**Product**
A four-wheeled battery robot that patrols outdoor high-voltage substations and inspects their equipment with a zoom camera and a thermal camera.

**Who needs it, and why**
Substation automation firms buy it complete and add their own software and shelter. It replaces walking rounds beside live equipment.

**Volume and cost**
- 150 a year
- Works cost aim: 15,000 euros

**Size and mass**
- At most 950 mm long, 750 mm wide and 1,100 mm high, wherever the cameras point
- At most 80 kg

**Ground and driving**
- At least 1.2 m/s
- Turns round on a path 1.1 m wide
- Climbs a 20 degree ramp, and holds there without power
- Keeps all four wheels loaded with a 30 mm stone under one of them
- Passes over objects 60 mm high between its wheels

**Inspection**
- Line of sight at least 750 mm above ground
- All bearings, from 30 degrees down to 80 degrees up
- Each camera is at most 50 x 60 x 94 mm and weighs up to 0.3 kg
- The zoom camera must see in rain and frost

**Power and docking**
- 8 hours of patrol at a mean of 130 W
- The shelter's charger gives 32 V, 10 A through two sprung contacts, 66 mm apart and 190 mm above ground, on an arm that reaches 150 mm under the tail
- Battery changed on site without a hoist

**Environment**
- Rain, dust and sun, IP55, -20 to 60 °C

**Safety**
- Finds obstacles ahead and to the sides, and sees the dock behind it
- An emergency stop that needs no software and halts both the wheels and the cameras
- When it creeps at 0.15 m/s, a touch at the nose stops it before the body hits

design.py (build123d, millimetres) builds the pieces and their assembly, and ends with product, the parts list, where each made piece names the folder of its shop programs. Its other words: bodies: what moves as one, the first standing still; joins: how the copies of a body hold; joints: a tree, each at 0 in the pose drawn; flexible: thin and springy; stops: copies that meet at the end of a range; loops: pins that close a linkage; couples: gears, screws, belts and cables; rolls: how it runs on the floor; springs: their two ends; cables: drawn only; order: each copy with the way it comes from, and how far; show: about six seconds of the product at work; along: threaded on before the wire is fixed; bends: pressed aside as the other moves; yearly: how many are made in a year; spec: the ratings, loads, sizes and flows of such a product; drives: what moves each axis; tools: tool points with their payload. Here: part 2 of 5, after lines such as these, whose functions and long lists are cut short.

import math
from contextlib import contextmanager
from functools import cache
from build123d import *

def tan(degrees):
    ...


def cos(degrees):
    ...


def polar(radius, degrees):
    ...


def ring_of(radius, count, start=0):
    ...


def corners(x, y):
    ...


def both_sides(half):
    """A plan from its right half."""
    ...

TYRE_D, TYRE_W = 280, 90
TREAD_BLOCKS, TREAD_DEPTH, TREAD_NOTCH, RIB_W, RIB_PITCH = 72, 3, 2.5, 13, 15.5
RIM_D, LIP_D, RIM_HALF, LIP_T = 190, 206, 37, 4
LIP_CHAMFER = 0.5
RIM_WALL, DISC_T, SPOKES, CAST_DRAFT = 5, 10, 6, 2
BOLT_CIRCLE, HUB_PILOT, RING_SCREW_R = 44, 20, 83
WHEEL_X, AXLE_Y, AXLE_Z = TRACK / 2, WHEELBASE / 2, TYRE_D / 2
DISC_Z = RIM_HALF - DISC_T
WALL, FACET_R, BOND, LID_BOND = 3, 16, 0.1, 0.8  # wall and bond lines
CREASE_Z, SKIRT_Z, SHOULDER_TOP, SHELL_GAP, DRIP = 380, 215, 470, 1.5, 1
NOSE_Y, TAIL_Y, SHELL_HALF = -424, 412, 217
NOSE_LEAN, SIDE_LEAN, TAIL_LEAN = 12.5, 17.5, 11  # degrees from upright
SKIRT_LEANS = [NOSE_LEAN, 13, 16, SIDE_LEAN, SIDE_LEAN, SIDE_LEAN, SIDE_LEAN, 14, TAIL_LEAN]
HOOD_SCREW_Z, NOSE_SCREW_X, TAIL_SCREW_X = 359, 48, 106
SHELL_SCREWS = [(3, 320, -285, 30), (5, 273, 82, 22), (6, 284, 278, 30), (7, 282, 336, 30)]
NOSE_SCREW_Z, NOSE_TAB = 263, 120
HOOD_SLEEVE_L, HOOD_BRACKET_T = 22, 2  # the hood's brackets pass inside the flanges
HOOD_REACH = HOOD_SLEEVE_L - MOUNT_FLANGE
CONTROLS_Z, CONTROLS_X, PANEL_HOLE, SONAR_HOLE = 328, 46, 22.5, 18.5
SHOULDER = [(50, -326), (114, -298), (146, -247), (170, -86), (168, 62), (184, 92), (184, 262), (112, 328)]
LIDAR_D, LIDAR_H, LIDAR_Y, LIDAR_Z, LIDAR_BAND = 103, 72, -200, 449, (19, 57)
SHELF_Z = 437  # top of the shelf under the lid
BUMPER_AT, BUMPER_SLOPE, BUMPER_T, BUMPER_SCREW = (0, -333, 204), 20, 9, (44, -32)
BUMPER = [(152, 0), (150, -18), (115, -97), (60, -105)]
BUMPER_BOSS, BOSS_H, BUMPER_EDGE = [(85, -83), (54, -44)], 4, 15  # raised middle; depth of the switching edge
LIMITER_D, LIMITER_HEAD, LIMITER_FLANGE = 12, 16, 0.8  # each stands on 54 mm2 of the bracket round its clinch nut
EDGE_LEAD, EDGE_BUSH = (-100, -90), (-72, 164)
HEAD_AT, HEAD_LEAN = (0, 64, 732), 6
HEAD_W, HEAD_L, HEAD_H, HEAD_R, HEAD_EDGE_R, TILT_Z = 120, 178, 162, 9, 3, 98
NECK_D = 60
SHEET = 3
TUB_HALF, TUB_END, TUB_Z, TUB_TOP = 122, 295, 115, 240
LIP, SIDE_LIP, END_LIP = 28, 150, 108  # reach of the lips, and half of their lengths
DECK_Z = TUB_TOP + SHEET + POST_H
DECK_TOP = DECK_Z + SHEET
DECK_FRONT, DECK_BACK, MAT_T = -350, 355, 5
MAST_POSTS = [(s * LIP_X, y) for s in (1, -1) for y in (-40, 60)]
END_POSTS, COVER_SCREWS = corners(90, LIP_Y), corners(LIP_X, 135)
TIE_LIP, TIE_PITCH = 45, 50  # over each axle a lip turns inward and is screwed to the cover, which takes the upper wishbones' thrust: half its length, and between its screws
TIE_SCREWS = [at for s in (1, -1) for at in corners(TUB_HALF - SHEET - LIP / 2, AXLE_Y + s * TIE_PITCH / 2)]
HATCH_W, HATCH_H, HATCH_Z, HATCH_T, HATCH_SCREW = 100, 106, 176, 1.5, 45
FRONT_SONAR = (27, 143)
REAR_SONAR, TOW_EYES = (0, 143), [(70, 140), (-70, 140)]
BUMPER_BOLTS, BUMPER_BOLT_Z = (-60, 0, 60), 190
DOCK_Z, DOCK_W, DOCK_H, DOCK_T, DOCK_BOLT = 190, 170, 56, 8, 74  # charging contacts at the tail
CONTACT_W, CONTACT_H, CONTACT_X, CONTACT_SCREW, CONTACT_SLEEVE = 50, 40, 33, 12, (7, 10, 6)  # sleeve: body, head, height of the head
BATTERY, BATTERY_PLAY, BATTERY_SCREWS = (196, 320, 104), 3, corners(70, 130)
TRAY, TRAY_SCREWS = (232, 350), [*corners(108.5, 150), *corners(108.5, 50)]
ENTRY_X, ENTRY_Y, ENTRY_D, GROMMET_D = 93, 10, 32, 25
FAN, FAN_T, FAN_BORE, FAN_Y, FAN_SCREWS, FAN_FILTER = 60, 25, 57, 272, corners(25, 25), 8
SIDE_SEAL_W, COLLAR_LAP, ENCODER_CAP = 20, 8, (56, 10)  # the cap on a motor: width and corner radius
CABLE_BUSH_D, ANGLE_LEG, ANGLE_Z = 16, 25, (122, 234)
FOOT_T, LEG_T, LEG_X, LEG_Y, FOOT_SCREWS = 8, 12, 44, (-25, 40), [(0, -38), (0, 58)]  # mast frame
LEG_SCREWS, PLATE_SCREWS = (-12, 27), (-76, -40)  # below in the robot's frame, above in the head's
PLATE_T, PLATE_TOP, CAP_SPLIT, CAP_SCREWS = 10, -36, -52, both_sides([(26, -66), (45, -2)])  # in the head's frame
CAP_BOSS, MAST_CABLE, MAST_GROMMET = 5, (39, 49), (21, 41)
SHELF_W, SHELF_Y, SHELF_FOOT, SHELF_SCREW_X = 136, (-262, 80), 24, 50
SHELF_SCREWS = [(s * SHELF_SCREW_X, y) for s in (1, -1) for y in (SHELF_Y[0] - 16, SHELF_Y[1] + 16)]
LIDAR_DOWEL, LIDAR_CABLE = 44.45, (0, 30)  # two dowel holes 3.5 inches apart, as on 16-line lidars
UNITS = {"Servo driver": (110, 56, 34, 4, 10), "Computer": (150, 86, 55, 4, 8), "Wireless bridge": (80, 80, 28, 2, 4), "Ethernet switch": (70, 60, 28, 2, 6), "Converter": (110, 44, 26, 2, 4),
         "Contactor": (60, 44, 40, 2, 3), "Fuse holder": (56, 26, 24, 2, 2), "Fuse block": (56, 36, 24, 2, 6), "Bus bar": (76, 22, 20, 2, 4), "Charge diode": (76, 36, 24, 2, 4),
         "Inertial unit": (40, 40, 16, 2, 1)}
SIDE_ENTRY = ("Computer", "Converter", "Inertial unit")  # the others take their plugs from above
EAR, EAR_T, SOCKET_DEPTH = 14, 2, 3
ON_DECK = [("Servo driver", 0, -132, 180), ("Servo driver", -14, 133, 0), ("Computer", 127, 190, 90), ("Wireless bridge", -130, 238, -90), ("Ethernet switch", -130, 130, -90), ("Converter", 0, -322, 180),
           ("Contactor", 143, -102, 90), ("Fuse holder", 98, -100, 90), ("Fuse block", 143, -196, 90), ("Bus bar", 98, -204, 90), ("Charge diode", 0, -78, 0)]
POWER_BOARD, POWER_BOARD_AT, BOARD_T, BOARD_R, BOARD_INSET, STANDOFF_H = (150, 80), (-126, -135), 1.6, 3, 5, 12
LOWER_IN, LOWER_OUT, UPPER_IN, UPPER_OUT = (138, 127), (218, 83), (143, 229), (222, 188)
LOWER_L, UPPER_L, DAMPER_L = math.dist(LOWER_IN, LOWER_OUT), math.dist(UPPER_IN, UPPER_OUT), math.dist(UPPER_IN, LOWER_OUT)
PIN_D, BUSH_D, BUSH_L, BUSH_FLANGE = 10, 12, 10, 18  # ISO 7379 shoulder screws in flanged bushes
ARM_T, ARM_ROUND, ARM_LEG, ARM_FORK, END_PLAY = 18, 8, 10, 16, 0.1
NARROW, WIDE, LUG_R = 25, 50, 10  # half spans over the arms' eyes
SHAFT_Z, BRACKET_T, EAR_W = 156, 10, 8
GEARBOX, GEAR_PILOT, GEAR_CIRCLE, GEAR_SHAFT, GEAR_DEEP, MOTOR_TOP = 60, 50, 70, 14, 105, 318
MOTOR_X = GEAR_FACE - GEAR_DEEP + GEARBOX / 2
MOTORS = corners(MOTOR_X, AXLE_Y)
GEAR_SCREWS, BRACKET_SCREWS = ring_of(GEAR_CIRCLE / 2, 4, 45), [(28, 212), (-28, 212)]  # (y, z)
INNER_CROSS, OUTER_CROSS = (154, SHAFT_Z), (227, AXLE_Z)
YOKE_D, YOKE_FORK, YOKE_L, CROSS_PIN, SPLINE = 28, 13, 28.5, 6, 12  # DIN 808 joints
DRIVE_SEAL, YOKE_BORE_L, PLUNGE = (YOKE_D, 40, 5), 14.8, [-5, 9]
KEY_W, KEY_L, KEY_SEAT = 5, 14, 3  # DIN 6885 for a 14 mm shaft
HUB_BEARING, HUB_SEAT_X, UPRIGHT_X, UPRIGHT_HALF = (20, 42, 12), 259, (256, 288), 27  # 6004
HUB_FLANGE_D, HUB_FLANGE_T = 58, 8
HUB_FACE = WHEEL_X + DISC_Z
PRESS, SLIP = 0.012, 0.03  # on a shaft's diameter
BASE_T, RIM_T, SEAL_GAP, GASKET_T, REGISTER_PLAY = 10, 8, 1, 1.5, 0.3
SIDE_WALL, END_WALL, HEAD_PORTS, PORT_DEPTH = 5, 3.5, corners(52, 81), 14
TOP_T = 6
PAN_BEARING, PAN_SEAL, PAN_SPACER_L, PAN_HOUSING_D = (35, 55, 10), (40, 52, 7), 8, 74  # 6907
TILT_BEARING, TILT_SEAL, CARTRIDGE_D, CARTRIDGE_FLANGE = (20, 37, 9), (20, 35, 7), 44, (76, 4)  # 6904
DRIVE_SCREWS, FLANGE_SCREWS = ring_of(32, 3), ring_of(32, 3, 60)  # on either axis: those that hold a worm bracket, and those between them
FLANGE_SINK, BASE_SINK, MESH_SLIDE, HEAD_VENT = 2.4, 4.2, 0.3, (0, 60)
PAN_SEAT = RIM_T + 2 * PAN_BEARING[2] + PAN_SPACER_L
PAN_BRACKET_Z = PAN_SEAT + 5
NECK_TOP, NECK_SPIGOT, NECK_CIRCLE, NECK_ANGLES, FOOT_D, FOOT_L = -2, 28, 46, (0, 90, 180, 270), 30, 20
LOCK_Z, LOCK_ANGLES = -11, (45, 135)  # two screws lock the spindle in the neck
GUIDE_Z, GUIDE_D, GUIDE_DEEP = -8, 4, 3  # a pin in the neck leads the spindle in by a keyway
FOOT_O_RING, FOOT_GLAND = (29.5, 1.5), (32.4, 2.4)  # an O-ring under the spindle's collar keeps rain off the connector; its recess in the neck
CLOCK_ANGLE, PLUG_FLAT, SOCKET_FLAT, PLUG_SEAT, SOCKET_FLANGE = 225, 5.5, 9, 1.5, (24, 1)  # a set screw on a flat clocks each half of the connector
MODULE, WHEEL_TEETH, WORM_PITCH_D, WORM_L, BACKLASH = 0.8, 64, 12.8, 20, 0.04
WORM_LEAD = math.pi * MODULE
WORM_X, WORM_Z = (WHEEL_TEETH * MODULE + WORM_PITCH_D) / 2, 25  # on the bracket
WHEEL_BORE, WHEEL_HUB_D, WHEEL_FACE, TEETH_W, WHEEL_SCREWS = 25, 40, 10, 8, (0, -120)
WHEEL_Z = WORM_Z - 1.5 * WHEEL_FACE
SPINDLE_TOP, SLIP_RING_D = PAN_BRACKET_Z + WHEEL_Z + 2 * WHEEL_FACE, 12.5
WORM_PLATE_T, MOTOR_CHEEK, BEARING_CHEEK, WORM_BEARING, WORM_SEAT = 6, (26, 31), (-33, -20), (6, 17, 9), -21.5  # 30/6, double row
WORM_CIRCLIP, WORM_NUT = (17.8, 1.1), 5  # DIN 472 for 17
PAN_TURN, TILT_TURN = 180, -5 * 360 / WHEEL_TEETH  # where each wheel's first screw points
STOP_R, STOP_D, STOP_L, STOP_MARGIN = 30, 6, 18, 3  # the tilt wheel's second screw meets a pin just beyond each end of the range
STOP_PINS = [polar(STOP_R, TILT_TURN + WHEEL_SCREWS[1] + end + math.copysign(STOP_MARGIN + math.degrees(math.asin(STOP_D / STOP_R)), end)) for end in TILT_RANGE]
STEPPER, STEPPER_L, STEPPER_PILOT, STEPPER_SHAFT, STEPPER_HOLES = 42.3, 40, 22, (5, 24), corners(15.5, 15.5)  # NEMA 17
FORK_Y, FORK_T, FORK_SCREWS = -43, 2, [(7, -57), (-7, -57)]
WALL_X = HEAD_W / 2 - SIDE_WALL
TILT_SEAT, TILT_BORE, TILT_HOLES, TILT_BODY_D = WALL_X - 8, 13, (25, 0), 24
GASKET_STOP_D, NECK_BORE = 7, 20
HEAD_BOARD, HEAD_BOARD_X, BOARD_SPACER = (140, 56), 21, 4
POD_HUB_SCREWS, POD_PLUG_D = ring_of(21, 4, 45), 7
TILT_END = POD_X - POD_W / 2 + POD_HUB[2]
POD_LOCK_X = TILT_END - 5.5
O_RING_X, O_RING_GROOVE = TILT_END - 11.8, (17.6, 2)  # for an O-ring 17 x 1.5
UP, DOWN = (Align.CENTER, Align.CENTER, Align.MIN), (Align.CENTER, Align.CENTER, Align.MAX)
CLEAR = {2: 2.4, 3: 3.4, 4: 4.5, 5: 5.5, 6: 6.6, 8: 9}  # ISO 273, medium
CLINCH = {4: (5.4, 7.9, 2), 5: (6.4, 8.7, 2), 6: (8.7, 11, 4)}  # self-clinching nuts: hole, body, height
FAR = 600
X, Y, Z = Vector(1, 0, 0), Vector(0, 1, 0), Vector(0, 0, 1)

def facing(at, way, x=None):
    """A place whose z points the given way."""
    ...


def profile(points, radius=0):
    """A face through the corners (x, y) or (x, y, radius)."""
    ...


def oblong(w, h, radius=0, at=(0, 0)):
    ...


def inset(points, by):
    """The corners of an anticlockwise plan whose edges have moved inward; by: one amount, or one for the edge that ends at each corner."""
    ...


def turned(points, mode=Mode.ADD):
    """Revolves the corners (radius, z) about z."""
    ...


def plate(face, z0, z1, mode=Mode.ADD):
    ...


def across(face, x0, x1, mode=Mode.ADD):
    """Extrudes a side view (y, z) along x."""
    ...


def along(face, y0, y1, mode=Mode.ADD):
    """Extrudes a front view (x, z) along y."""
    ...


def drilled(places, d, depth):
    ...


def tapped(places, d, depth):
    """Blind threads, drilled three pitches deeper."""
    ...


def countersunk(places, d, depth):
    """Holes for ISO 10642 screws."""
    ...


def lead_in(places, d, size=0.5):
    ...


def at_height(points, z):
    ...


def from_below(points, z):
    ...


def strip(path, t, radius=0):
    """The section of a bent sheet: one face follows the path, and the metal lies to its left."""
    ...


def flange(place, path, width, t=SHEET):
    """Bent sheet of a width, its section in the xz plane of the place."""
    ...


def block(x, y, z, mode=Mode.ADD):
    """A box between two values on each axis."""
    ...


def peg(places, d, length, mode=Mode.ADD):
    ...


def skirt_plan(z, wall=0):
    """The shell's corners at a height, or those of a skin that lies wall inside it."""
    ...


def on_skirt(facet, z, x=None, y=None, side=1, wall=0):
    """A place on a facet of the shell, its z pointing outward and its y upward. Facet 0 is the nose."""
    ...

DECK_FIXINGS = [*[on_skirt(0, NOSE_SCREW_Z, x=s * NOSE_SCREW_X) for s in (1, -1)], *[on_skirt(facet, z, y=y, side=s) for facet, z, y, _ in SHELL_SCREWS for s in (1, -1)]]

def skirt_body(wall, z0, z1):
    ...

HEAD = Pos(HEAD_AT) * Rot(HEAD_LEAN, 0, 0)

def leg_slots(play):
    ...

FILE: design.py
def make_hood_bracket(end):
    """Bonded into the shoulder, it reaches down to a screw in the shell"""
    low = NOSE_LEAN if end < 0 else TAIL_LEAN
    high = math.degrees(math.atan((SHOULDER[0][1] - NOSE_Y if end < 0 else TAIL_Y - SHOULDER[-1][1]) / (SHOULDER_TOP - CREASE_Z)))
    a, b = HOOD_REACH / cos(low), (WALL + BOND) / cos(high)
    knee = (a - b) / (tan(low) + tan(high))
    with BuildPart() as bracket:
        along(strip([(-a - 32 * tan(low), -32), (knee * tan(low) - a, knee), (-b - 32 * tan(high), 32)], HOOD_BRACKET_T, 8), -14, 14)
        drilled([Pos((HOOD_SCREW_Z - CREASE_Z) * tan(low), 0, HOOD_SCREW_Z - CREASE_Z) * Rot(0, 90 + low, 0)], CLINCH[5][0], HOOD_REACH + HOOD_BRACKET_T + 1)
    return bracket.part


def bumper_plan():
    """The plate, behind its switching edge."""
    return profile(inset(both_sides(BUMPER)[::-1], [0, 0, 0, *[BUMPER_EDGE] * 3, 0, 0]), 8)


def make_bumper():
    with BuildPart() as bumper:
        plate(bumper_plan(), 0, BUMPER_T)
        chamfer(bumper.edges().group_by(Axis.Z)[-1], 3)
        plate(profile(both_sides(BUMPER_BOSS), 5), BUMPER_T, BUMPER_T + BOSS_H)
        chamfer(bumper.edges().group_by(Axis.Z)[-1], BOSS_H - 0.3)
        drilled(at_height([(s * BUMPER_SCREW[0], BUMPER_SCREW[1]) for s in (1, -1)], BUMPER_T), LIMITER_D - 0.1, BUMPER_T)
    return bumper.part


def make_safety_edge():
    """Bought: the bumper's rubber lip, whose contact opens under 20 N."""
    with BuildPart() as edge:
        plate(profile(both_sides(BUMPER), 8), 0, BUMPER_T)
        fillet(edge.edges().group_by(Axis.Z)[-1], 4)
        split(bisect_by=Plane.XZ.offset(-BUMPER[2][1] - BUMPER_EDGE + 1))
        plate(bumper_plan(), 0, BUMPER_T, Mode.SUBTRACT)
    return edge.part


# ---------------------------------------------------------------- wheel
def tread_outline(radius, width, start):
    """A rib seen along the axle: blocks with notches between them."""
    half, floor = math.degrees(width / 2 / radius), radius - TREAD_DEPTH + 0.8
    steps = [start + 360 * k / TREAD_BLOCKS for k in range(TREAD_BLOCKS)]
    return profile([polar(r, a + s * half) for a in steps for r, s in ((radius, -1), (floor, -1), (floor, 1), (radius, 1))])


TYRE_STRETCH, BEAD_SQUEEZE = 2, 1  # on the radius over the rim, and against each lip


def make_tyre():
    """Semi-pneumatic: the casing carries the load, with no valve."""
    r, half, seat = TYRE_D / 2, TYRE_W / 2, RIM_D / 2 - TYRE_STRETCH
    with BuildPart() as tyre:
        side = [(seat, RIM_HALF + BEAD_SQUEEZE), (LIP_D / 2 + 1, RIM_HALF + BEAD_SQUEEZE), (LIP_D / 2 + 4, half - 3, 4), (r - 24, half, 30), (r - 2 * TREAD_DEPTH - 2, half - 3, 5), (r - 2 * TREAD_DEPTH, half - 7),
                (r - 2 * TREAD_DEPTH, 1.5 * RIB_PITCH), (r - TREAD_DEPTH, 1.5 * RIB_PITCH)]
        middle = [(r - TREAD_DEPTH, RIB_W / 2), (r, RIB_W / 2, 0.6), (r, -RIB_W / 2, 0.6), (r - TREAD_DEPTH, -RIB_W / 2)]
        turned([*side, *middle, *[(p[0], -p[1], *p[2:]) for p in reversed(side)]])
        turned([(seat + 8, -half + 13, 4), (r - 10, -half + 9, 10), (r - 10, half - 9, 10), (seat + 8, half - 13, 4)], Mode.SUBTRACT)  # air chamber
        with BuildPart(mode=Mode.PRIVATE) as ribs:
            for k, crown in ((1, r - 0.4), (2, r - TREAD_DEPTH)):
                rib = tread_outline(crown, TREAD_NOTCH, k * 180 / TREAD_BLOCKS) - Face(Wire.make_circle(crown - TREAD_DEPTH - 2))
                extrude([Pos(0, 0, s * k * RIB_PITCH - RIB_W / 2) * rib for s in (1, -1)], RIB_W, dir=(0, 0, 1))
        add(ribs.part)
    return tyre.part


def rim_windows(grow):
    """One opening between two spokes, and the slot that parts a spoke into a swept pair."""
    opening = [(*polar(36, 20), 4), (*polar(76, 10), 4), (*polar(87, 20), 5), (*polar(88.5, 35), 30), (*polar(86, 50), 4), (*polar(58, 42), 8)]
    slot = [(*polar(36, -12), 3), (*polar(74, -2.5), 2.6), (*polar(38, 2), 3)]
    return [profile([(x, y, r + grow) for x, y, r in inset(points, -grow)]) for points in (opening, slot)]


def rim_hollow():
    """The room inside the barrel and the windows of the disc, all with draft."""
    inner, depth = RIM_D / 2 - RIM_WALL, RIM_HALF + DISC_Z
    with BuildPart() as hollow:
        turned([(0, DISC_Z), (inner - 1, DISC_Z, 3), (inner - 1 + (depth + 12) * tan(CAST_DRAFT), DISC_Z - depth - 12), (0, DISC_Z - depth - 12)])
        for low, high in zip(rim_windows(0.2), rim_windows(0.2 - (DISC_T + 8) * tan(CAST_DRAFT))):
            with PolarLocations(0, SPOKES):
                add(Solid.make_loft([Pos(0, 0, DISC_Z - 4) * low.outer_wire(), Pos(0, 0, RIM_HALF + 4) * high.outer_wire()], ruled=True))
    return hollow.part


def make_rim():
    with BuildPart() as rim:
        back = -RIM_HALF - LIP_T
        turned([(0, back), (LIP_D / 2, back), (LIP_D / 2, -RIM_HALF), (RIM_D / 2, -RIM_HALF, 1.2), (RIM_D / 2, RIM_HALF - 1), (RIM_D / 2 - 1, RIM_HALF), (0, RIM_HALF)])
        chamfer(rim.edges().filter_by(GeomType.CIRCLE).group_by(SortBy.RADIUS)[-1], LIP_CHAMFER)
        add(rim_hollow(), mode=Mode.SUBTRACT)
        turned([(0, DISC_Z - 2), (HUB_PILOT / 2 + 0.6, DISC_Z - 2), (HUB_PILOT / 2 + 0.6, DISC_Z), (HUB_PILOT / 2, DISC_Z + 0.6), (HUB_PILOT / 2, RIM_HALF), (0, RIM_HALF)], Mode.SUBTRACT)
        drilled(at_height(ring_of(BOLT_CIRCLE / 2, SPOKES, 30), RIM_HALF), CLEAR[6], DISC_T + 2)
        drilled(at_height(ring_of(RING_SCREW_R, SPOKES), RIM_HALF), 4, DISC_T + 4)
    return rim.part


def make_bead_ring():
    """Keeps the tyre on the rim; its six teeth lie on the spokes."""
    with BuildPart() as ring:
        with BuildSketch():
            Circle(LIP_D / 2)
            Circle(RIM_D / 2, mode=Mode.SUBTRACT)
            with PolarLocations(0, SPOKES):
                add(profile([(RING_SCREW_R - 10, -4, 2), (RIM_D / 2 + 2, -10), (RIM_D / 2 + 1, 19), (RING_SCREW_R - 1, 7, 4)]))
        extrude(amount=LIP_T)
        countersunk(at_height(ring_of(RING_SCREW_R, SPOKES), LIP_T), 4, LIP_T)
    return ring.part


# ---------------------------------------------------------------- chassis, deck and mast frame
def on_side(side, y, z, x=TUB_HALF):
    """A place on a side wall of the chassis, facing out."""
    return facing((side * x, y, z), (side, 0, 0), (0, side, 0))


def on_end(end, x, z, y=TUB_END):
    """A place on the front (-1) or rear (1) wall, facing out."""
    return facing((x, end * y, z), (0, end, 0), (-end, 0, 0))


TUB_SONARS = [on_end(-1, *FRONT_SONAR), on_end(1, *REAR_SONAR)]
ENTRY_HOLES = [(s * ENTRY_X, ENTRY_Y) for s in (1, -1)]


def make_chassis():
    """One folded tub. The feet of its corners stay open as drains: the battery and the motors in it are sealed units."""
    bend, inner = 2 * SHEET, TUB_HALF - SHEET
    with BuildPart() as tub:
        plate(oblong(2 * (TUB_HALF - bend), 2 * (TUB_END - bend)), TUB_Z, TUB_Z + SHEET)
        for turn, reach, half, wing, lip in ((0, TUB_HALF, TUB_END, TUB_END, SIDE_LIP), (180, TUB_HALF, TUB_END, TUB_END, SIDE_LIP),
                                             (90, TUB_END, TUB_HALF, inner - 0.4, END_LIP), (270, TUB_END, TUB_HALF, inner - 0.4, END_LIP)):
            wall = Rot(0, 0, turn)
            flange(wall, [(reach - 20, TUB_Z), (reach, TUB_Z), (reach, TUB_Z + 20)], 2 * (half - bend))
            relief = SHEET + (lip if turn % 180 else AXLE_Y + TIE_LIP)
            face = profile(both_sides([(wing, TUB_Z + bend + SHEET), (wing, TUB_TOP), (relief, TUB_TOP), (relief, TUB_TOP - bend - SHEET)]))
            extrude(wall * (Plane.YZ.offset(reach - SHEET) * face), SHEET, dir=Plane(wall).x_dir)
            flange(wall, [(reach, TUB_TOP - 20), (reach, TUB_TOP - SHEET), (reach + LIP, TUB_TOP - SHEET)], 2 * lip)
        axles = [(side, y) for side in (1, -1) for y in (-AXLE_Y, AXLE_Y)]
        for side, y in axles:
            flange(Pos(0, y) * Rot(0, 0, 90 - 90 * side), [(TUB_HALF, TUB_TOP - 20), (TUB_HALF, TUB_TOP), (inner - LIP, TUB_TOP)], 2 * TIE_LIP)
        drilled([on_side(side, y, SHAFT_Z) for side, y in axles], GEAR_PILOT + 0.4, SHEET)
        drilled([on_side(side, y + u, SHAFT_Z + v) for side, y in axles for u, v in GEAR_SCREWS], CLEAR[5], SHEET)
        drilled([on_side(side, y + u, z) for side, y in axles for u, z in BRACKET_SCREWS], CLINCH[5][0], SHEET)
        across(oblong(HATCH_W - 24, HATCH_H - 36, 8, (0, HATCH_Z)), -TUB_HALF, TUB_HALF, Mode.SUBTRACT)
        drilled([on_side(side, 0, HATCH_Z + s * HATCH_SCREW) for side in (1, -1) for s in (1, -1)], CLINCH[4][0], SHEET)
        drilled(TUB_SONARS, SONAR_HOLE, SHEET)
        drilled([on_end(-1, *EDGE_BUSH)], CABLE_BUSH_D, SHEET)
        drilled([on_end(1, *at) for at in TOW_EYES], CLEAR[8], SHEET)
        drilled([on_end(-1, x, BUMPER_BOLT_Z) for x in BUMPER_BOLTS], CLEAR[5], SHEET)
        along(oblong(2 * DOCK_BOLT - 24, DOCK_H - 16, 6, (0, DOCK_Z)), TUB_END - SHEET, TUB_END, Mode.SUBTRACT)
        drilled([on_end(1, s * DOCK_BOLT, DOCK_Z) for s in (1, -1)], CLINCH[5][0], SHEET)
        plate(oblong(BATTERY[0] + 2 * BATTERY_PLAY, BATTERY[1] + 2 * BATTERY_PLAY, 8), TUB_Z, TUB_Z + SHEET, Mode.SUBTRACT)
        drilled(at_height(TRAY_SCREWS, TUB_Z + SHEET), CLINCH[5][0], SHEET)
        drilled(at_height([*MAST_POSTS, *END_POSTS, *COVER_SCREWS, *TIE_SCREWS], TUB_TOP), CLINCH[6][0], SHEET)
    return tub.part


def make_corner_angle():
    """Welded into a corner of the tub, it ties the wall that carries a wheel to the end wall"""
    with BuildPart() as angle:
        plate(strip([(0, -ANGLE_LEG), (0, 0), (-ANGLE_LEG, 0)], SHEET), *ANGLE_Z)
    return angle.part


def make_side_hatch():
    with BuildPart() as hatch:
        plate(oblong(HATCH_W, HATCH_H, 4), 0, HATCH_T)
        drilled(at_height([(0, HATCH_SCREW), (0, -HATCH_SCREW)], HATCH_T), CLEAR[4], HATCH_T)
    return hatch.part


def motor_holes(z0, z1):
    for at in MOTORS:
        plate(oblong(GEARBOX + 4, GEARBOX + 4, 3, at), z0, z1, Mode.SUBTRACT)


def make_chassis_cover():
    with BuildPart() as cover:
        side = [(END_LIP, TUB_END + LIP, 6), (END_LIP, TUB_END, 3), (TUB_HALF, TUB_END, 2), (TUB_HALF, SIDE_LIP, 3), (TUB_HALF + LIP, SIDE_LIP, 6)]
        plate(profile(both_sides([*side, *[(x, -y, r) for x, y, r in reversed(side)]])), 0, SHEET)
        motor_holes(0, SHEET)
        drilled(at_height([*MAST_POSTS, *END_POSTS, *COVER_SCREWS, *TIE_SCREWS], SHEET), CLEAR[6] + 0.4, SHEET)
        drilled(at_height(ENTRY_HOLES, SHEET), ENTRY_D, SHEET)
    return cover.part


def make_motor_collar(motor, radius):
    """Closed-cell sponge that hugs the two motors of an axle, where they pass the tub's cover or the deck"""
    with BuildPart() as collar:
        plate(oblong(2 * (MOTOR_X + COLLAR_LAP) + GEARBOX, GEARBOX + 2 * COLLAR_LAP, 6), 0, MAT_T)
        for s in (1, -1):
            plate(oblong(motor, motor, radius, (s * MOTOR_X, 0)), 0, MAT_T, Mode.SUBTRACT)
    return collar.part


def make_battery_tray():
    """Closes the floor of the tub and carries the battery"""
    with BuildPart() as tray:
        plate(oblong(*TRAY, 8), 0, SHEET)
        drilled(at_height(TRAY_SCREWS, SHEET), CLEAR[5] + 0.5, SHEET)
        drilled(at_height(BATTERY_SCREWS, SHEET), CLEAR[6], SHEET)
    return tray.part


BUMPER_PLACE = Pos(BUMPER_AT) * Rot(BUMPER_SLOPE, 0, 0)


def make_bumper_bracket():
    top = lambda y: BUMPER_AT[2] + (y - BUMPER_AT[1]) * tan(BUMPER_SLOPE)
    with BuildPart() as bracket:
        across(strip([(-TUB_END, BUMPER_BOLT_Z - 12), (-TUB_END, top(-TUB_END)), (-404, top(-404))], SHEET), -85, 85)
        drilled([on_end(-1, x, BUMPER_BOLT_Z, TUB_END + SHEET) for x in BUMPER_BOLTS], CLINCH[5][0], SHEET)
        drilled([BUMPER_PLACE * Pos(s * BUMPER_SCREW[0], BUMPER_SCREW[1]) for s in (1, -1)], CLINCH[6][0], SHEET)
    return bracket.part


def make_dock_insulator():
    with BuildPart() as insulator:
        plate(oblong(DOCK_W, DOCK_H, 8), 0, DOCK_T)
        drilled(at_height([(DOCK_BOLT, 0), (-DOCK_BOLT, 0)], DOCK_T), CLEAR[5] + 0.5, DOCK_T)
        drilled(at_height([(s * CONTACT_X + u * CONTACT_SCREW, 0) for s in (1, -1) for u in (1, -1)], DOCK_T), CONTACT_SLEEVE[0] + 0.2, DOCK_T)
    return insulator.part


def make_charging_contact():
    with BuildPart() as contact:
        plate(oblong(CONTACT_W, CONTACT_H, 5), 0, 4)
        countersunk(at_height([(CONTACT_SCREW, 0), (-CONTACT_SCREW, 0)], 4), 4, 4)
    return contact.part


def unit_screws(name):
    length, width, _, count, _ = UNITS[name]
    x = (length + EAR) / 2
    return corners(x, width / 2 - 8) if count == 4 else [(x, 0), (-x, 0)]


def unit_sockets(name):
    """On their floors, facing out: along the +y side, or on top in one row or two."""
    length, width, height, _, count = UNITS[name]
    rows = [0] if name in SIDE_ENTRY or count <= 4 else [width / 4, -width / 4]
    each = count // len(rows)
    xs = [(k - (each - 1) / 2) * (length - 4) / each for k in range(each)]
    if name in SIDE_ENTRY:
        return [facing((x, width / 2 - SOCKET_DEPTH, height / 2), Y, X) for x in xs]
    return [Pos(x, y, height - SOCKET_DEPTH) for y in rows for x in xs]


def board_screws(size):
    x, y = size[0] / 2 - BOARD_INSET, size[1] / 2 - BOARD_INSET
    return [*corners(x, y), (0, y), (0, -y)]


DECK_UNITS = [(name, Pos(x, y, DECK_TOP) * Rot(0, 0, turn)) for name, x, y, turn in ON_DECK]
FAN_PLACE = Pos(0, FAN_Y, DECK_TOP)
POWER_BOARD_PLACE = Pos(*POWER_BOARD_AT, DECK_Z) * Rot(0, 0, 90)


def make_deck():
    """Carries the electronics, and the shell on nine tabs"""
    plan = skirt_plan(DECK_Z, WALL + 2.5)
    cut = lambda a, b, y: (a[0] + (b[0] - a[0]) * (y - a[1]) / (b[1] - a[1]), y)
    tabs = [(on_skirt(0, NOSE_SCREW_Z, x=0, wall=WALL), NOSE_LEAN, NOSE_TAB)]
    tabs += [(on_skirt(facet, z, y=y, side=s, wall=WALL), SKIRT_LEANS[facet], width) for facet, z, y, width in SHELL_SCREWS for s in (1, -1)]
    with BuildPart() as deck:
        plate(profile(both_sides([cut(plan[1], plan[2], DECK_FRONT), *plan[2:7], cut(plan[6], plan[7], DECK_BACK)]), 12), DECK_Z, DECK_TOP)
        for place, lean, width in tabs:
            at, out = place.position, Plane(place).z_dir
            tab = Pos(at.X, at.Y) * Rot(0, 0, math.degrees(math.atan2(out.Y, out.X)))
            on = lambda z: ((z - at.Z) * tan(lean), z)
            root = on(DECK_Z)[0] - 14
            extrude(tab * Pos(0, 0, DECK_Z) * oblong(40, width + 2 * SHEET, 0, (root + 20, 0)), SHEET, dir=Z, mode=Mode.SUBTRACT)
            flange(tab, [(root - 45, DECK_Z), on(DECK_Z), on(at.Z + 11)] if at.Z > DECK_Z else [on(at.Z - 11), on(DECK_TOP), (root - 45, DECK_TOP)], width)
        drilled([p * Pos(0, 0, 1 - WALL) for p in DECK_FIXINGS], CLINCH[5][0], SHEET + 2)
        motor_holes(DECK_Z, DECK_TOP)
        drilled(at_height([*MAST_POSTS, *END_POSTS], DECK_TOP), CLEAR[6] + 0.4, SHEET)
        drilled(at_height(ENTRY_HOLES, DECK_TOP), ENTRY_D, SHEET)
        drilled(at_height(FOOT_SCREWS, DECK_TOP), CLINCH[6][0], SHEET)
        drilled([FAN_PLACE], FAN_BORE - 3, SHEET)
        drilled([FAN_PLACE * Pos(x, y) for x, y in FAN_SCREWS], CLINCH[4][0], SHEET)
        drilled(at_height(SHELF_SCREWS, DECK_TOP), CLINCH[5][0], SHEET)
        drilled([place * Pos(x, y) for name, place in DECK_UNITS for x, y in unit_screws(name)], CLINCH[4][0], SHEET)
        drilled([POWER_BOARD_PLACE * Pos(x, y, SHEET) for x, y in board_screws(POWER_BOARD)], 4.2, SHEET)
    return deck.part


MAT_EDGES = DECK_FRONT + 5, DECK_BACK - 12


def inside_shell():
    return section(skirt_body(WALL, SKIRT_Z - 8, CREASE_Z + 8), Plane.XY.offset(DECK_TOP + MAT_T), mode=Mode.PRIVATE)


def splash_mat(edge):
    """Closed-cell sponge that closes the gap between an end of the deck and the shell"""
    with BuildPart() as mat:
        extrude(inside_shell(), MAT_T, dir=-Z)
        split(bisect_by=Plane((0, edge, 0), z_dir=(0, edge, 0)))
    return mat.part


def make_side_seal():
    """The same along a side, from mat to mat, over the slots beside the deck's tabs"""
    facet, z, y, width = SHELL_SCREWS[0]
    with BuildPart() as seal:
        extrude(inside_shell(), MAT_T, dir=-Z)
        plate(profile(skirt_plan(DECK_TOP + MAT_T, WALL + SIDE_SEAL_W), FACET_R), DECK_Z, CREASE_Z, Mode.SUBTRACT)
        block((0, FAR), MAT_EDGES, (DECK_Z, CREASE_Z), Mode.INTERSECT)
        tab = on_skirt(facet, DECK_TOP + MAT_T / 2, y=y, wall=WALL + SHEET).position.X
        block((tab, FAR), (y - width / 2, y + width / 2), (DECK_Z, CREASE_Z), Mode.SUBTRACT)
    return seal.part


def make_nose_mat():
    return splash_mat(MAT_EDGES[0])


def make_tail_mat():
    return splash_mat(MAT_EDGES[1])


def make_mast_foot():
    with BuildPart() as foot:
        (x, front), (_, back) = MAST_POSTS[:2]
        plate(oblong(2 * x + 24, back - front + 24, 10, (0, (front + back) / 2)), 0, FOOT_T)
        for s in (1, -1):
            plate(oblong(50, 64, 12, (s * ENTRY_X, ENTRY_Y)), 0, FOOT_T, Mode.SUBTRACT)
        drilled(at_height(MAST_POSTS, FOOT_T), CLEAR[6] + 0.4, FOOT_T)
        countersunk(from_below([(s * LEG_X, y) for s in (1, -1) for y in LEG_SCREWS], 0), 6, FOOT_T)
        countersunk(at_height(FOOT_SCREWS, FOOT_T), 6, FOOT_T)
        drilled(at_height(unit_screws("Inertial unit"), FOOT_T), 4, FOOT_T)
    return foot.part


def make_mast_leg():
    under = HEAD * Pos(0, 0, PLATE_TOP - PLATE_T)
    top = lambda y: under.position.Z + (y - under.position.Y) * tan(HEAD_LEAN)
    (front, back), floor = LEG_Y, DECK_TOP + FOOT_T
    with BuildPart() as leg:
        across(profile([(front, floor), (back, floor), (back, top(back)), (front, top(front))]), -LEG_T / 2, LEG_T / 2)
        for k in range(3):
            across(oblong(30, 86, 15, ((front + back) / 2, floor + 78 + 104 * k)), -LEG_T, LEG_T, Mode.SUBTRACT)
        tapped(from_below([(0, y) for y in LEG_SCREWS], floor), 6, 14)
        tapped([under * Pos(0, y) for y in PLATE_SCREWS], 6, 14)
    return leg.part


def make_mast_plate():
    with BuildPart() as top:
        plate(profile(both_sides([(LEG_X + 8, PLATE_SCREWS[0] - 10), (LEG_X + 8, 6), (26, 34)]), 6), 0, PLATE_T)
        drilled([Pos(0, 0, PLATE_T)], NECK_SPIGOT + 0.3, PLATE_T)
        countersunk(at_height([(s * LEG_X, y) for s in (1, -1) for y in PLATE_SCREWS], PLATE_T), 6, PLATE_T)
        drilled(at_height([polar(NECK_CIRCLE / 2, a) for a in NECK_ANGLES], PLATE_T), CLEAR[5], PLATE_T)
        drilled(at_height(CAP_SCREWS, PLATE_T), 4, PLATE_T)
    return top.part


SHELF_GROMMETS = [MAST_GROMMET, (LIDAR_CABLE[0], LIDAR_Y + LIDAR_CABLE[1])]


def make_shelf():
    """Carries the lidar and the mast's cover"""
    (front, back), under = SHELF_Y, SHELF_Z - SHEET
    with BuildPart() as shelf:
        across(strip([(front - SHELF_FOOT, DECK_TOP), (front + SHEET, DECK_TOP), (front + SHEET, under), (back - SHEET, under), (back - SHEET, DECK_TOP), (back + SHELF_FOOT, DECK_TOP)], SHEET), -SHELF_W / 2, SHELF_W / 2)
        for turn in (0, 180):
            flange(Pos(0, (front + back) / 2) * Rot(0, 0, turn), [(SHELF_W / 2 + 9, SHELF_Z - 22), (SHELF_W / 2 + 9, SHELF_Z), (SHELF_W / 2 - 10, SHELF_Z)], back - front - 24)
        along(oblong(SHELF_W - 46, 76, 14, (0, (DECK_TOP + SHELF_Z) / 2)), -FAR, FAR, Mode.SUBTRACT)
        for slot in leg_slots(0.6):
            plate(slot, under, SHELF_Z, Mode.SUBTRACT)
        drilled(at_height(SHELF_GROMMETS, SHELF_Z), GROMMET_D, SHEET)
        drilled([Pos(0, LIDAR_Y, SHELF_Z)], 6.8, SHEET)
        drilled(at_height([(s * LIDAR_DOWEL, LIDAR_Y) for s in (1, -1)], SHELF_Z), 4.3, SHEET)
        drilled(at_height(SHELF_SCREWS, DECK_TOP + SHEET), CLEAR[5] + 1, SHEET)
    return shelf.part

def make_lidar_base():
    t = LIDAR_Z - SHELF_Z
    with BuildPart() as base:
        peg([Pos()], LIDAR_D, t)
        drilled([Pos(0, 0, t)], 9, t)
        drilled([Pos(*LIDAR_CABLE, t)], GROMMET_D + 6, t)
        drilled(at_height([(LIDAR_DOWEL, 0), (-LIDAR_DOWEL, 0)], t), 4, t)
    return base.part


def make_board(size):
    with BuildPart() as board:
        plate(oblong(*size, BOARD_R), 0, BOARD_T)
        drilled(at_height(board_screws(size), BOARD_T), 3.2, BOARD_T)
    return board.part


def make_power_board():
    return make_board(POWER_BOARD)


# ---------------------------------------------------------------- suspension and hub
LUG = NARROW - ARM_LEG - 1 - END_PLAY  # half widths between the flanges of the bushes
EARS = WIDE - ARM_LEG - 1 - END_PLAY


def pivot_hole(at, half, d=PIN_D + 0.03):
    peg([facing((at[0], -half, at[1]), Y)], d, 2 * half, Mode.SUBTRACT)


def pin_mouths(at, half):
    return [facing((at[0], s * half, at[1]), Y * s) for s in (1, -1)]


def pin_seat(at, half):
    pivot_hole(at, half)
    lead_in(pin_mouths(at, half), PIN_D + 0.03)


def make_suspension_bracket():
    """Lies on the chassis wall, centred by the gearbox's pilot."""
    face = TUB_HALF + BRACKET_T
    lug = lambda at: profile([(face - 1, at[1] - LUG_R), (at[0] + LUG_R, at[1] - LUG_R, ARM_ROUND), (at[0] + LUG_R, at[1] + LUG_R, ARM_ROUND), (face - 1, at[1] + LUG_R)])
    with BuildPart() as bracket:
        across(profile(both_sides([(EARS, LOWER_IN[1] - LUG_R), (EARS, BRACKET_SCREWS[0][1] + 9, 8), (LUG + 6, UPPER_IN[1] + LUG_R, 4)])), TUB_HALF, face)
        along(lug(UPPER_IN), -LUG, LUG)
        for s in (1, -1):
            along(lug(LOWER_IN), *sorted((s * EARS, s * (EARS - EAR_W))))
        pin_seat(UPPER_IN, LUG)
        pin_seat(LOWER_IN, EARS)
        mouth, pilot = on_side(1, 0, SHAFT_Z, face), on_side(1, 0, SHAFT_Z) * Rot(180, 0, 0)
        drilled([mouth], DRIVE_SEAL[1] - 6, BRACKET_T)
        drilled([mouth], *DRIVE_SEAL[1:])
        lead_in([mouth], DRIVE_SEAL[1])
        drilled([pilot], GEAR_PILOT + 0.05, 2.5)
        lead_in([pilot], GEAR_PILOT + 0.05)
        screws = [on_side(1, y, z, face) for y, z in (*[(u, SHAFT_Z + v) for u, v in GEAR_SCREWS], *BRACKET_SCREWS)]
        drilled(screws, CLEAR[5], BRACKET_T)
        drilled(screws, 10, 5)
    return bracket.part


def wishbone(length, span, window):
    """Along x from its inner pivot; span is half the width over its inner eyes."""
    eye, inner, outer = ARM_T / 2, span - END_PLAY, NARROW - END_PLAY
    flank = [(eye + 5, inner, 10), (length - ARM_FORK - 18, outer, 20)] if span > NARROW else []
    half = [(ARM_FORK, span - ARM_LEG, 5.5), (-eye, span - ARM_LEG), (-eye, inner), *flank, (length + eye, outer), (length + eye, NARROW - ARM_LEG), (length - ARM_FORK, NARROW - ARM_LEG, 5.5)]
    with BuildPart() as arm:
        plate(profile([*half, *[(p[0], -p[1], *p[2:]) for p in reversed(half)]]), -eye, eye)
        fillet([e for e in arm.edges().filter_by(Axis.Y) if abs(e.center().X - length / 2) > length / 2], ARM_ROUND)
        plate(profile(window, 5.5), -eye, eye, Mode.SUBTRACT)
        pivot_hole((0, 0), span, BUSH_D)
        pivot_hole((length, 0), span, BUSH_D)
    return arm.part


def make_lower_wishbone():
    near, far = ARM_FORK + 9, LOWER_L - ARM_FORK - 14
    return wishbone(LOWER_L, WIDE, [(near, -33), (far, -13), (far, 13), (near, 33)])


def make_upper_wishbone():
    near, far = ARM_FORK + 9, UPPER_L - ARM_FORK - 9
    return wishbone(UPPER_L, NARROW, [(near, -15), (far, -15), (far, 15), (near, 15)])


def make_upright():
    (inner, outer), low, high = UPRIGHT_X, AXLE_Z - UPRIGHT_HALF, AXLE_Z + UPRIGHT_HALF
    (lx, lz), (ux, uz), (_, bearing, width) = LOWER_OUT, UPPER_OUT, HUB_BEARING
    with BuildPart() as upright:
        along(profile([(outer, low, 3), (outer, high, 3), (inner + 16, high, 8), (ux + 16, uz + LUG_R, 16), (ux - LUG_R, uz + LUG_R, LUG_R), (ux - LUG_R, uz - LUG_R, LUG_R), (ux + 10, uz - LUG_R, 8),
                       (inner, high - 6, 8), (inner, low + 6, 8), (lx + 10, lz + LUG_R, 8), (lx - LUG_R, lz + LUG_R, LUG_R), (lx - LUG_R, lz - LUG_R, LUG_R), (lx + 14, lz - LUG_R, 16), (inner + 18, low, 8)]), -LUG, LUG)
        along(oblong(outer - inner, high - low, 3, ((inner + outer) / 2, AXLE_Z)), -UPRIGHT_HALF, UPRIGHT_HALF)
        pin_seat(LOWER_OUT, LUG)
        pin_seat(UPPER_OUT, LUG)
        mouth = on_side(1, 0, AXLE_Z, outer)
        drilled([mouth], bearing - 6, outer - inner + 0.5)
        drilled([mouth], bearing - PRESS, outer - HUB_SEAT_X)
        peg([on_side(1, 0, AXLE_Z, HUB_SEAT_X + 2 * width + 0.1)], 44.5, 1.85, Mode.SUBTRACT)  # DIN 472 for 42
        lead_in([mouth], bearing - PRESS)
    return upright.part


HUB_END = OUTER_CROSS[0] + YOKE_L - YOKE_BORE_L - HUB_FACE
HUB_KEY_Z = HUB_END + YOKE_BORE_L / 2


def make_hub():
    """Along z, with the wheel's seat at z = 0."""
    bore, _, width = HUB_BEARING
    seat, neck, end = HUB_SEAT_X - HUB_FACE, HUB_END + YOKE_BORE_L, HUB_END
    journal, stub, pilot = (bore + PRESS) / 2, (GEAR_SHAFT - SLIP) / 2, HUB_PILOT / 2 - 0.03
    with BuildPart() as hub:
        turned([(0, end), (stub - 0.5, end), (stub, end + 0.5), (stub, neck, 0.4), (journal - 0.5, neck), (journal, neck + 0.5), (journal, seat - 1.4), (9.5, seat - 1.4), (9.5, seat - 0.1), (journal, seat - 0.1),  # DIN 471 for 20
                (journal, seat + 2 * width, 0.4), (13, seat + 2 * width), (13, -HUB_FLANGE_T, 2), (HUB_FLANGE_D / 2 - 0.5, -HUB_FLANGE_T), (HUB_FLANGE_D / 2, 0.5 - HUB_FLANGE_T),
                (HUB_FLANGE_D / 2, -0.5), (HUB_FLANGE_D / 2 - 0.5, 0), (pilot, 0, 0.4), (pilot, DISC_T - 2), (pilot - 1, DISC_T - 1), (0, DISC_T - 1)])
        drilled(at_height(ring_of(BOLT_CIRCLE / 2, SPOKES, 30), 0), 6, HUB_FLANGE_T)
        across(oblong(KEY_W, KEY_L + 4, KEY_W / 2, (0, HUB_KEY_Z - 2)), GEAR_SHAFT / 2 - KEY_SEAT, GEAR_SHAFT, Mode.SUBTRACT)  # open at the end
    return hub.part


# ---------------------------------------------------------------- pan-tilt head (its frame: z up the pan axis from the housing's underside)
def radial(radius, degrees, z):
    return facing((*polar(radius, degrees), z), (*polar(1, degrees), 0))


def lock_places(radius):
    return [radial(radius, a, LOCK_Z) for a in LOCK_ANGLES]


FOOT_Z = NECK_TOP - FOOT_L
SOCKET_Z, SOCKET_SCREW_Z, PLUG_SCREW_Z = FOOT_Z - 1, FOOT_Z - 8, FOOT_Z + PLUG_SEAT + 6


def make_neck():
    r, spigot, socket, floor = NECK_D / 2, NECK_SPIGOT / 2, FOOT_D / 2, SOCKET_Z - SOCKET_FLANGE[1]
    gland, ledge = FOOT_GLAND[0] / 2, NECK_TOP - FOOT_GLAND[1]
    with BuildPart() as neck:
        turned([(NECK_BORE / 2, PLATE_TOP - 4), (spigot - 0.5, PLATE_TOP - 4), (spigot, PLATE_TOP - 3.5), (spigot, PLATE_TOP), (r, PLATE_TOP), (r, NECK_TOP - 1), (r - 1, NECK_TOP),
                (gland + 0.4, NECK_TOP), (gland, NECK_TOP - 0.6), (gland, ledge), (socket + 0.3, ledge), (socket, ledge - 0.3), (socket, floor), (NECK_BORE / 2, floor)])
        tapped(from_below([polar(NECK_CIRCLE / 2, a) for a in NECK_ANGLES], PLATE_TOP), 5, 11)
        countersunk(lock_places(r), 5, r - socket + 1)
        drilled([radial(r, 90, GUIDE_Z)], GUIDE_D, r - socket + 1)
        drilled([radial(r, CLOCK_ANGLE, SOCKET_SCREW_Z)], 4, r - SOCKET_FLAT)
        drilled([radial(r, CLOCK_ANGLE, SOCKET_SCREW_Z)], CLEAR[4], 11)
    return neck.part


def flat_for_set_screw(place, radius):
    """A flat 1 mm deep, facing the x of the place."""
    with Locations(place * Pos(radius - 1, 0, 0)):
        Box(3, 2 * radius, 8, align=(Align.MIN, Align.CENTER, Align.CENTER), mode=Mode.SUBTRACT)


def keyway():
    """In the spindle's foot, seen along y; its mouth is flared."""
    half = GUIDE_D / 2 + 0.05
    return profile(both_sides([(half + 2, FOOT_Z - 4, 2), (half + 2, FOOT_Z, 2), (half, FOOT_Z + 4), (half, GUIDE_Z + half + 0.5, GUIDE_D / 2)]))


def make_spindle():
    foot, collar, journal, seat = (FOOT_D - SLIP) / 2, PAN_SEAL[0] / 2, (PAN_BEARING[0] + PRESS) / 2, (WHEEL_BORE - SLIP) / 2
    low, shoulder, bore = FOOT_Z, PAN_BRACKET_Z + WHEEL_Z, (SLIP_RING_D + 0.1) / 2
    with BuildPart() as spindle:
        turned([(bore, low + PLUG_SEAT), (5, low + PLUG_SEAT), (5, low), (foot - 1, low), (foot, low + 1), (foot, NECK_TOP, 0.4), (collar - 1, NECK_TOP), (collar, NECK_TOP + 2), (collar, RIM_T), (journal, RIM_T, 0.4),
                (journal, PAN_SEAT + 0.05), (16.5, PAN_SEAT + 0.05), (16.5, PAN_SEAT + 1.65), (journal, PAN_SEAT + 1.65),  # DIN 471 for 35
                (journal, PAN_SEAT + 4), (journal - 0.5, PAN_SEAT + 4.5), (15, PAN_SEAT + 4.5, 0.4), (15, shoulder), (seat, shoulder, 0.4), (seat, SPINDLE_TOP - 0.5), (seat - 0.5, SPINDLE_TOP), (bore, SPINDLE_TOP)])
        drilled(lock_places(FOOT_D / 2), 5, FOOT_D / 2 - bore + 1)
        drilled([radial(FOOT_D / 2, CLOCK_ANGLE, PLUG_SCREW_Z)], 4, FOOT_D / 2 - bore + 1)
        along(keyway(), FOOT_D / 2 - GUIDE_DEEP, FOOT_D / 2, Mode.SUBTRACT)
        flat_for_set_screw(Pos(0, 0, shoulder + WHEEL_FACE / 2) * Rot(0, 0, PAN_TURN), WHEEL_BORE / 2)
    return spindle.part


def make_pan_housing():
    r, bore, spigot = PAN_HOUSING_D / 2 - 0.03, (PAN_BEARING[1] - PRESS) / 2, (CARTRIDGE_D - SLIP) / 2
    with BuildPart() as housing:
        turned([(bore + 0.5, RIM_T), (r - 0.5, RIM_T), (r, RIM_T + 0.5), (r, PAN_BRACKET_Z - 0.5), (r - 0.5, PAN_BRACKET_Z), (spigot, PAN_BRACKET_Z), (spigot, PAN_BRACKET_Z + 2.5), (spigot - 0.5, PAN_BRACKET_Z + 3),
                (19, PAN_BRACKET_Z + 3), (19, PAN_SEAT + 2.5), (24.5, PAN_SEAT + 2.5), (24.5, PAN_SEAT + 0.1), (bore, PAN_SEAT + 0.1), (bore, RIM_T + 0.5)])
        drilled(at_height(DRIVE_SCREWS, PAN_BRACKET_Z), CLEAR[4] + 0.3, PAN_BRACKET_Z)
        tapped(from_below(FLANGE_SCREWS, RIM_T), 4, 10)
    return housing.part


def make_pan_spacer():
    with BuildPart() as spacer:
        turned([(24.5, 0), (PAN_BEARING[1] / 2 - 0.1, 0), (PAN_BEARING[1] / 2 - 0.1, PAN_SPACER_L), (24.5, PAN_SPACER_L)])
    return spacer.part


def tube_inside(half_w, half_l, port, play=0):
    """The inside of an extrusion that has a screw port in each corner."""
    x, y = port[0] - 5, port[1] - 5
    quarter = [(half_w, y, 1.2), (x, y, 5), (x, half_l, 1.2)]
    half = [*[(u, -v, r) for u, v, r in reversed(quarter)], *quarter]
    return profile([(u, v, r + play if r > 2 else r) for u, v, r in inset(both_sides(half), play)])


def head_inside(play=0):
    return tube_inside(WALL_X, HEAD_L / 2 - END_WALL, HEAD_PORTS[0], play)


def make_head_base():
    with BuildPart() as base:
        plate(oblong(HEAD_W, HEAD_L, HEAD_R), 0, RIM_T)
        fillet(base.edges().group_by(Axis.Z)[0], HEAD_EDGE_R)
        plate(head_inside(REGISTER_PLAY), RIM_T, BASE_T)
        plate(oblong(80, 36, 8, HEAD_VENT), 3, BASE_T, Mode.SUBTRACT)
        drilled([Pos(*HEAD_VENT, 3)], POD_PLUG_D, 3)
        drilled([Pos(0, 0, BASE_T)], PAN_HOUSING_D, BASE_T - RIM_T)
        lead_in([Pos(0, 0, BASE_T)], PAN_HOUSING_D)
        drilled([Pos(0, 0, RIM_T)], PAN_SEAL[1] - 3, RIM_T)
        drilled(from_below([(0, 0)], 0), PAN_SEAL[1], PAN_SEAL[2])
        lead_in(from_below([(0, 0)], 0), PAN_SEAL[1], 0.8)
        countersunk(from_below([*HEAD_PORTS, *FLANGE_SCREWS], 0), 4, RIM_T)
        drilled(from_below(DRIVE_SCREWS, 0), CLEAR[4] + 0.3, RIM_T)
        drilled(from_below(DRIVE_SCREWS, 0), 8, BASE_SINK)
        tapped(at_height(FORK_SCREWS, BASE_T), 3, 5)
    return base.part


def tilt_place(side, x=0):
    """On the tilt axis, z pointing to that side and x up."""
    return facing((side * x, 0, TILT_Z), (side, 0, 0), Z)


def make_head_housing():
    low, high = RIM_T + SEAL_GAP, HEAD_H - TOP_T - SEAL_GAP
    with BuildPart() as housing:
        plate(oblong(HEAD_W, HEAD_L, HEAD_R) - head_inside(), low, high)
        drilled(at_height(HEAD_PORTS, high), 3.3, HEAD_H)
        drilled([*at_height(HEAD_PORTS, high), *from_below(HEAD_PORTS, low)], 4, PORT_DEPTH)
        drilled([tilt_place(1, HEAD_W / 2)], CARTRIDGE_D, HEAD_W)
        for side, d in ((1, 4), (-1, CLEAR[4] + 0.3)):
            wall = tilt_place(side, HEAD_W / 2)
            lead_in([wall], CARTRIDGE_D)
            drilled([wall * Pos(x, y) for x, y in FLANGE_SCREWS], 4, SIDE_WALL)
            drilled([wall * Pos(x, y) for x, y in DRIVE_SCREWS], d, SIDE_WALL)
    return housing.part


def make_head_gasket():
    with BuildPart() as gasket:
        plate(oblong(HEAD_W - 0.4, HEAD_L - 0.4, HEAD_R) - head_inside(), -GASKET_T / 2, GASKET_T / 2)
        drilled(at_height(HEAD_PORTS, GASKET_T), GASKET_STOP_D - 0.2, 2 * GASKET_T)
    return gasket.part


HEAD_BOARD_PLACE = Pos(HEAD_BOARD_X, 0, HEAD_H - BASE_T) * Rot(180, 0, 90)


def make_head_cover():
    with BuildPart() as cover:
        plate(oblong(HEAD_W, HEAD_L, HEAD_R), HEAD_H - TOP_T, HEAD_H)
        fillet(cover.edges().group_by(Axis.Z)[-1], HEAD_EDGE_R)
        plate(head_inside(REGISTER_PLAY), HEAD_H - BASE_T, HEAD_H - TOP_T)
        plate(profile([(-42, -80), (-9, -80), (-9, 7), (49, 7), (49, 57), (-9, 57), (-9, 80), (-42, 80)], 6.5), HEAD_H - BASE_T, HEAD_H - 3, Mode.SUBTRACT)
        countersunk(at_height(HEAD_PORTS, HEAD_H), 4, TOP_T)
        tapped([HEAD_BOARD_PLACE * Pos(x, y) for x, y in board_screws(HEAD_BOARD)], 3, 5.5)
    return cover.part


def make_head_board():
    return make_board(HEAD_BOARD)


def make_cartridge():
    """Holds a tilt bearing and its seal; z = 0 is the housing's outer face."""
    (flange_d, t), barrel, bore, seal = CARTRIDGE_FLANGE, (CARTRIDGE_D - SLIP) / 2, (TILT_BEARING[1] - PRESS) / 2, TILT_SEAL[1] / 2
    end = TILT_SEAT - HEAD_W / 2
    with BuildPart() as cartridge:
        turned([(bore + 0.5, end), (barrel - 0.5, end), (barrel, end + 0.5), (barrel, 0), (flange_d / 2, 0), (flange_d / 2, t - 0.5), (flange_d / 2 - 0.5, t),
                (seal + 0.5, t), (seal, t - 0.5), (seal, end + TILT_BEARING[2]), (bore, end + TILT_BEARING[2]), (bore, end + 0.5)])
        drilled(at_height([*DRIVE_SCREWS, *FLANGE_SCREWS], t), CLEAR[4] + 0.3, t)
        drilled(at_height([*DRIVE_SCREWS, *FLANGE_SCREWS], t), 8.5, FLANGE_SINK)
    return cartridge.part


TILT_WHEEL_X = WHEEL_Z - WALL_X


def make_tilt_shaft():
    """Along z, which lies across the head; x is up."""
    journal, body, bore = (TILT_BEARING[0] - SLIP) / 2, (WHEEL_BORE - SLIP) / 2, TILT_BORE / 2
    seat, collar, middle = TILT_SEAT - END_PLAY, TILT_WHEEL_X + 2 * WHEEL_FACE, TILT_BODY_D / 2
    with BuildPart() as shaft:
        turned([(bore, -TILT_END), (journal - 1, -TILT_END), (journal, 2 - TILT_END), (journal, -seat, 0.4), (body - 0.5, -seat), (body, 0.5 - seat), (body, collar, 0.4), (14.5, collar), (14.5, collar + 4),
                (middle, collar + 4, 0.4), (middle, seat - 0.5), (middle - 0.5, seat), (journal, seat, 0.4), (journal, TILT_END - 2), (journal - 1, TILT_END), (bore, TILT_END)])
        flat_for_set_screw(Pos(0, 0, TILT_WHEEL_X + WHEEL_FACE / 2) * Rot(0, 0, TILT_TURN), WHEEL_BORE / 2)
        for s in (1, -1):
            flat_for_set_screw(Pos(0, 0, s * POD_LOCK_X) * Rot(0, 0, 180), TILT_BEARING[0] / 2)
            (root, width), z = O_RING_GROOVE, s * O_RING_X
            turned([(root / 2, z - width / 2), (middle, z - width / 2), (middle, z + width / 2), (root / 2, z + width / 2)], Mode.SUBTRACT)
        drilled([facing((middle, 0, z), X) for z in TILT_HOLES], CABLE_BUSH_D, middle)  # the pods' cables enter here
        with Locations(*[facing((0, 0, z), X) for z in TILT_HOLES]):
            Cone(0, CABLE_BUSH_D / 2, CABLE_BUSH_D / 2 * tan(31), align=DOWN, mode=Mode.SUBTRACT)  # the drill's point
    return shaft.part


def make_worm_bracket():
    """The same for both axes: z along the wheel's axis, the worm along y. It is a fork that slides on a spigot, so that the mesh is set, and set again after wear."""
    half, (_, seat, width), r = STEPPER / 2, WORM_BEARING, CARTRIDGE_D / 2
    tine = [(-16, 38, 8), (-26, 32, 3), (-26, r + 2), (-22, r), (r + MESH_SLIDE, r, r)]
    with BuildPart() as bracket:
        plate(profile([(WORM_X + half, MOTOR_CHEEK[1]), (11, MOTOR_CHEEK[1], 6.5), (3, 38, 8), *tine, *[(p[0], -p[1], *p[2:]) for p in reversed(tine)], (10, -38, 8), (18, BEARING_CHEEK[0], 6.5),
                       (WORM_X + half, BEARING_CHEEK[0], 5)]), 0, WORM_PLATE_T)
        block((WORM_X - half, WORM_X + half), MOTOR_CHEEK, (WORM_PLATE_T, WORM_Z + half))
        block((WORM_X - 12, WORM_X + 12), BEARING_CHEEK, (WORM_PLATE_T, WORM_Z + 13))
        drilled(at_height(DRIVE_SCREWS, WORM_PLATE_T), 4, WORM_PLATE_T)
        drilled(at_height(STOP_PINS, WORM_PLATE_T), STOP_D, WORM_PLATE_T)
        motor, outer = facing((WORM_X, MOTOR_CHEEK[1], WORM_Z), Y, X), facing((WORM_X, BEARING_CHEEK[0], WORM_Z), -Y)
        drilled([motor], STEPPER_PILOT + 0.1, MOTOR_CHEEK[1] - MOTOR_CHEEK[0])
        lead_in([motor], STEPPER_PILOT + 0.1, 0.3)
        drilled([motor * Pos(x, y) for x, y in STEPPER_HOLES], CLEAR[3], MOTOR_CHEEK[1] - MOTOR_CHEEK[0])
        drilled([outer], seat - 2, BEARING_CHEEK[1] - BEARING_CHEEK[0])
        drilled([outer], seat - PRESS, WORM_SEAT - BEARING_CHEEK[0])
        lead_in([outer], seat - PRESS, 0.3)
        drilled([facing((WORM_X, WORM_SEAT - width - WORM_CIRCLIP[1], WORM_Z), -Y)], *WORM_CIRCLIP)
    return bracket.part


WORM_SCREW_Z, WORM_END, WORM_NUT_Z = 19, 25, WORM_SEAT - WORM_BEARING[2]
WORM_STEP, WORM_TAIL, WORM_RELIEF = WORM_NUT_Z + 0.7, WORM_NUT_Z - 7.5, (3.8, 1.3)
WORM_BEVEL = 2.25 * MODULE + 0.3  # takes the feather off both ends of the thread
WORM_JOURNAL_D, WORM_UNDERCUT = WORM_BEARING[0] + PRESS / 2, 5.6  # ground after hardening; the wheel runs out at the shoulder
WORM_BORE_L = WORM_END - MOTOR_CHEEK[1] + STEPPER_SHAFT[1] + 1
WORM_GROOVE = WORM_LEAD / 2 + BACKLASH - 2 * 1.25 * MODULE * tan(20)  # width at the root


def make_worm_blank():
    tip, relief, journal = WORM_PITCH_D / 2 + MODULE, WORM_PITCH_D / 2 - 1.25 * MODULE - 0.3, WORM_JOURNAL_D / 2
    half, stud, neck, step, undercut = WORM_L / 2, WORM_NUT / 2, WORM_RELIEF[0] / 2, WORM_STEP, WORM_SEAT - WORM_RELIEF[1]
    with BuildPart() as worm:
        turned([(0, WORM_TAIL), (stud - 0.5, WORM_TAIL), (stud, WORM_TAIL + 0.5), (stud, step - WORM_RELIEF[1]), (neck, step - WORM_RELIEF[1]), (neck, step), (journal - 0.3, step), (journal, step + 0.3),
                (journal, undercut), (WORM_UNDERCUT / 2, undercut), (WORM_UNDERCUT / 2, WORM_SEAT), (relief - 0.5, WORM_SEAT), (relief, WORM_SEAT + 0.5), (relief, -half),
                (tip, WORM_BEVEL - half), (tip, half - WORM_BEVEL), (relief, half), (relief, half + 5), (tip, half + 5), (tip, WORM_END - 0.5), (tip - 0.5, WORM_END), (0, WORM_END)])
        drilled([Pos(0, 0, WORM_END)], STEPPER_SHAFT[0] + 0.02, WORM_BORE_L)
        drilled([Pos(0, 0, WORM_END)], STEPPER_SHAFT[0] - 0.2, WORM_BORE_L + 1)
        drilled([facing((tip, 0, WORM_SCREW_Z), X)], 3, tip - 1)
    return worm.part


def make_worm():
    """One start, right-handed; it locks itself."""
    root, tip = WORM_PITCH_D / 2 - 1.25 * MODULE, WORM_PITCH_D / 2 + MODULE + 0.1
    wide = WORM_GROOVE / 2 + (tip - root) * tan(20)
    section = Plane.XZ * profile([(root, -WORM_GROOVE / 2), (tip, -wide), (tip, wide), (root, WORM_GROOVE / 2)])
    groove = Solid.sweep(section, Wire([Edge.make_helix(WORM_LEAD, WORM_LEAD, root)]), is_frenet=True)
    with BuildPart() as worm:
        add(make_worm_blank())
        for k in range(-5, 5):
            add(Pos(0, 0, k * WORM_LEAD) * groove, mode=Mode.SUBTRACT)
    return worm.part
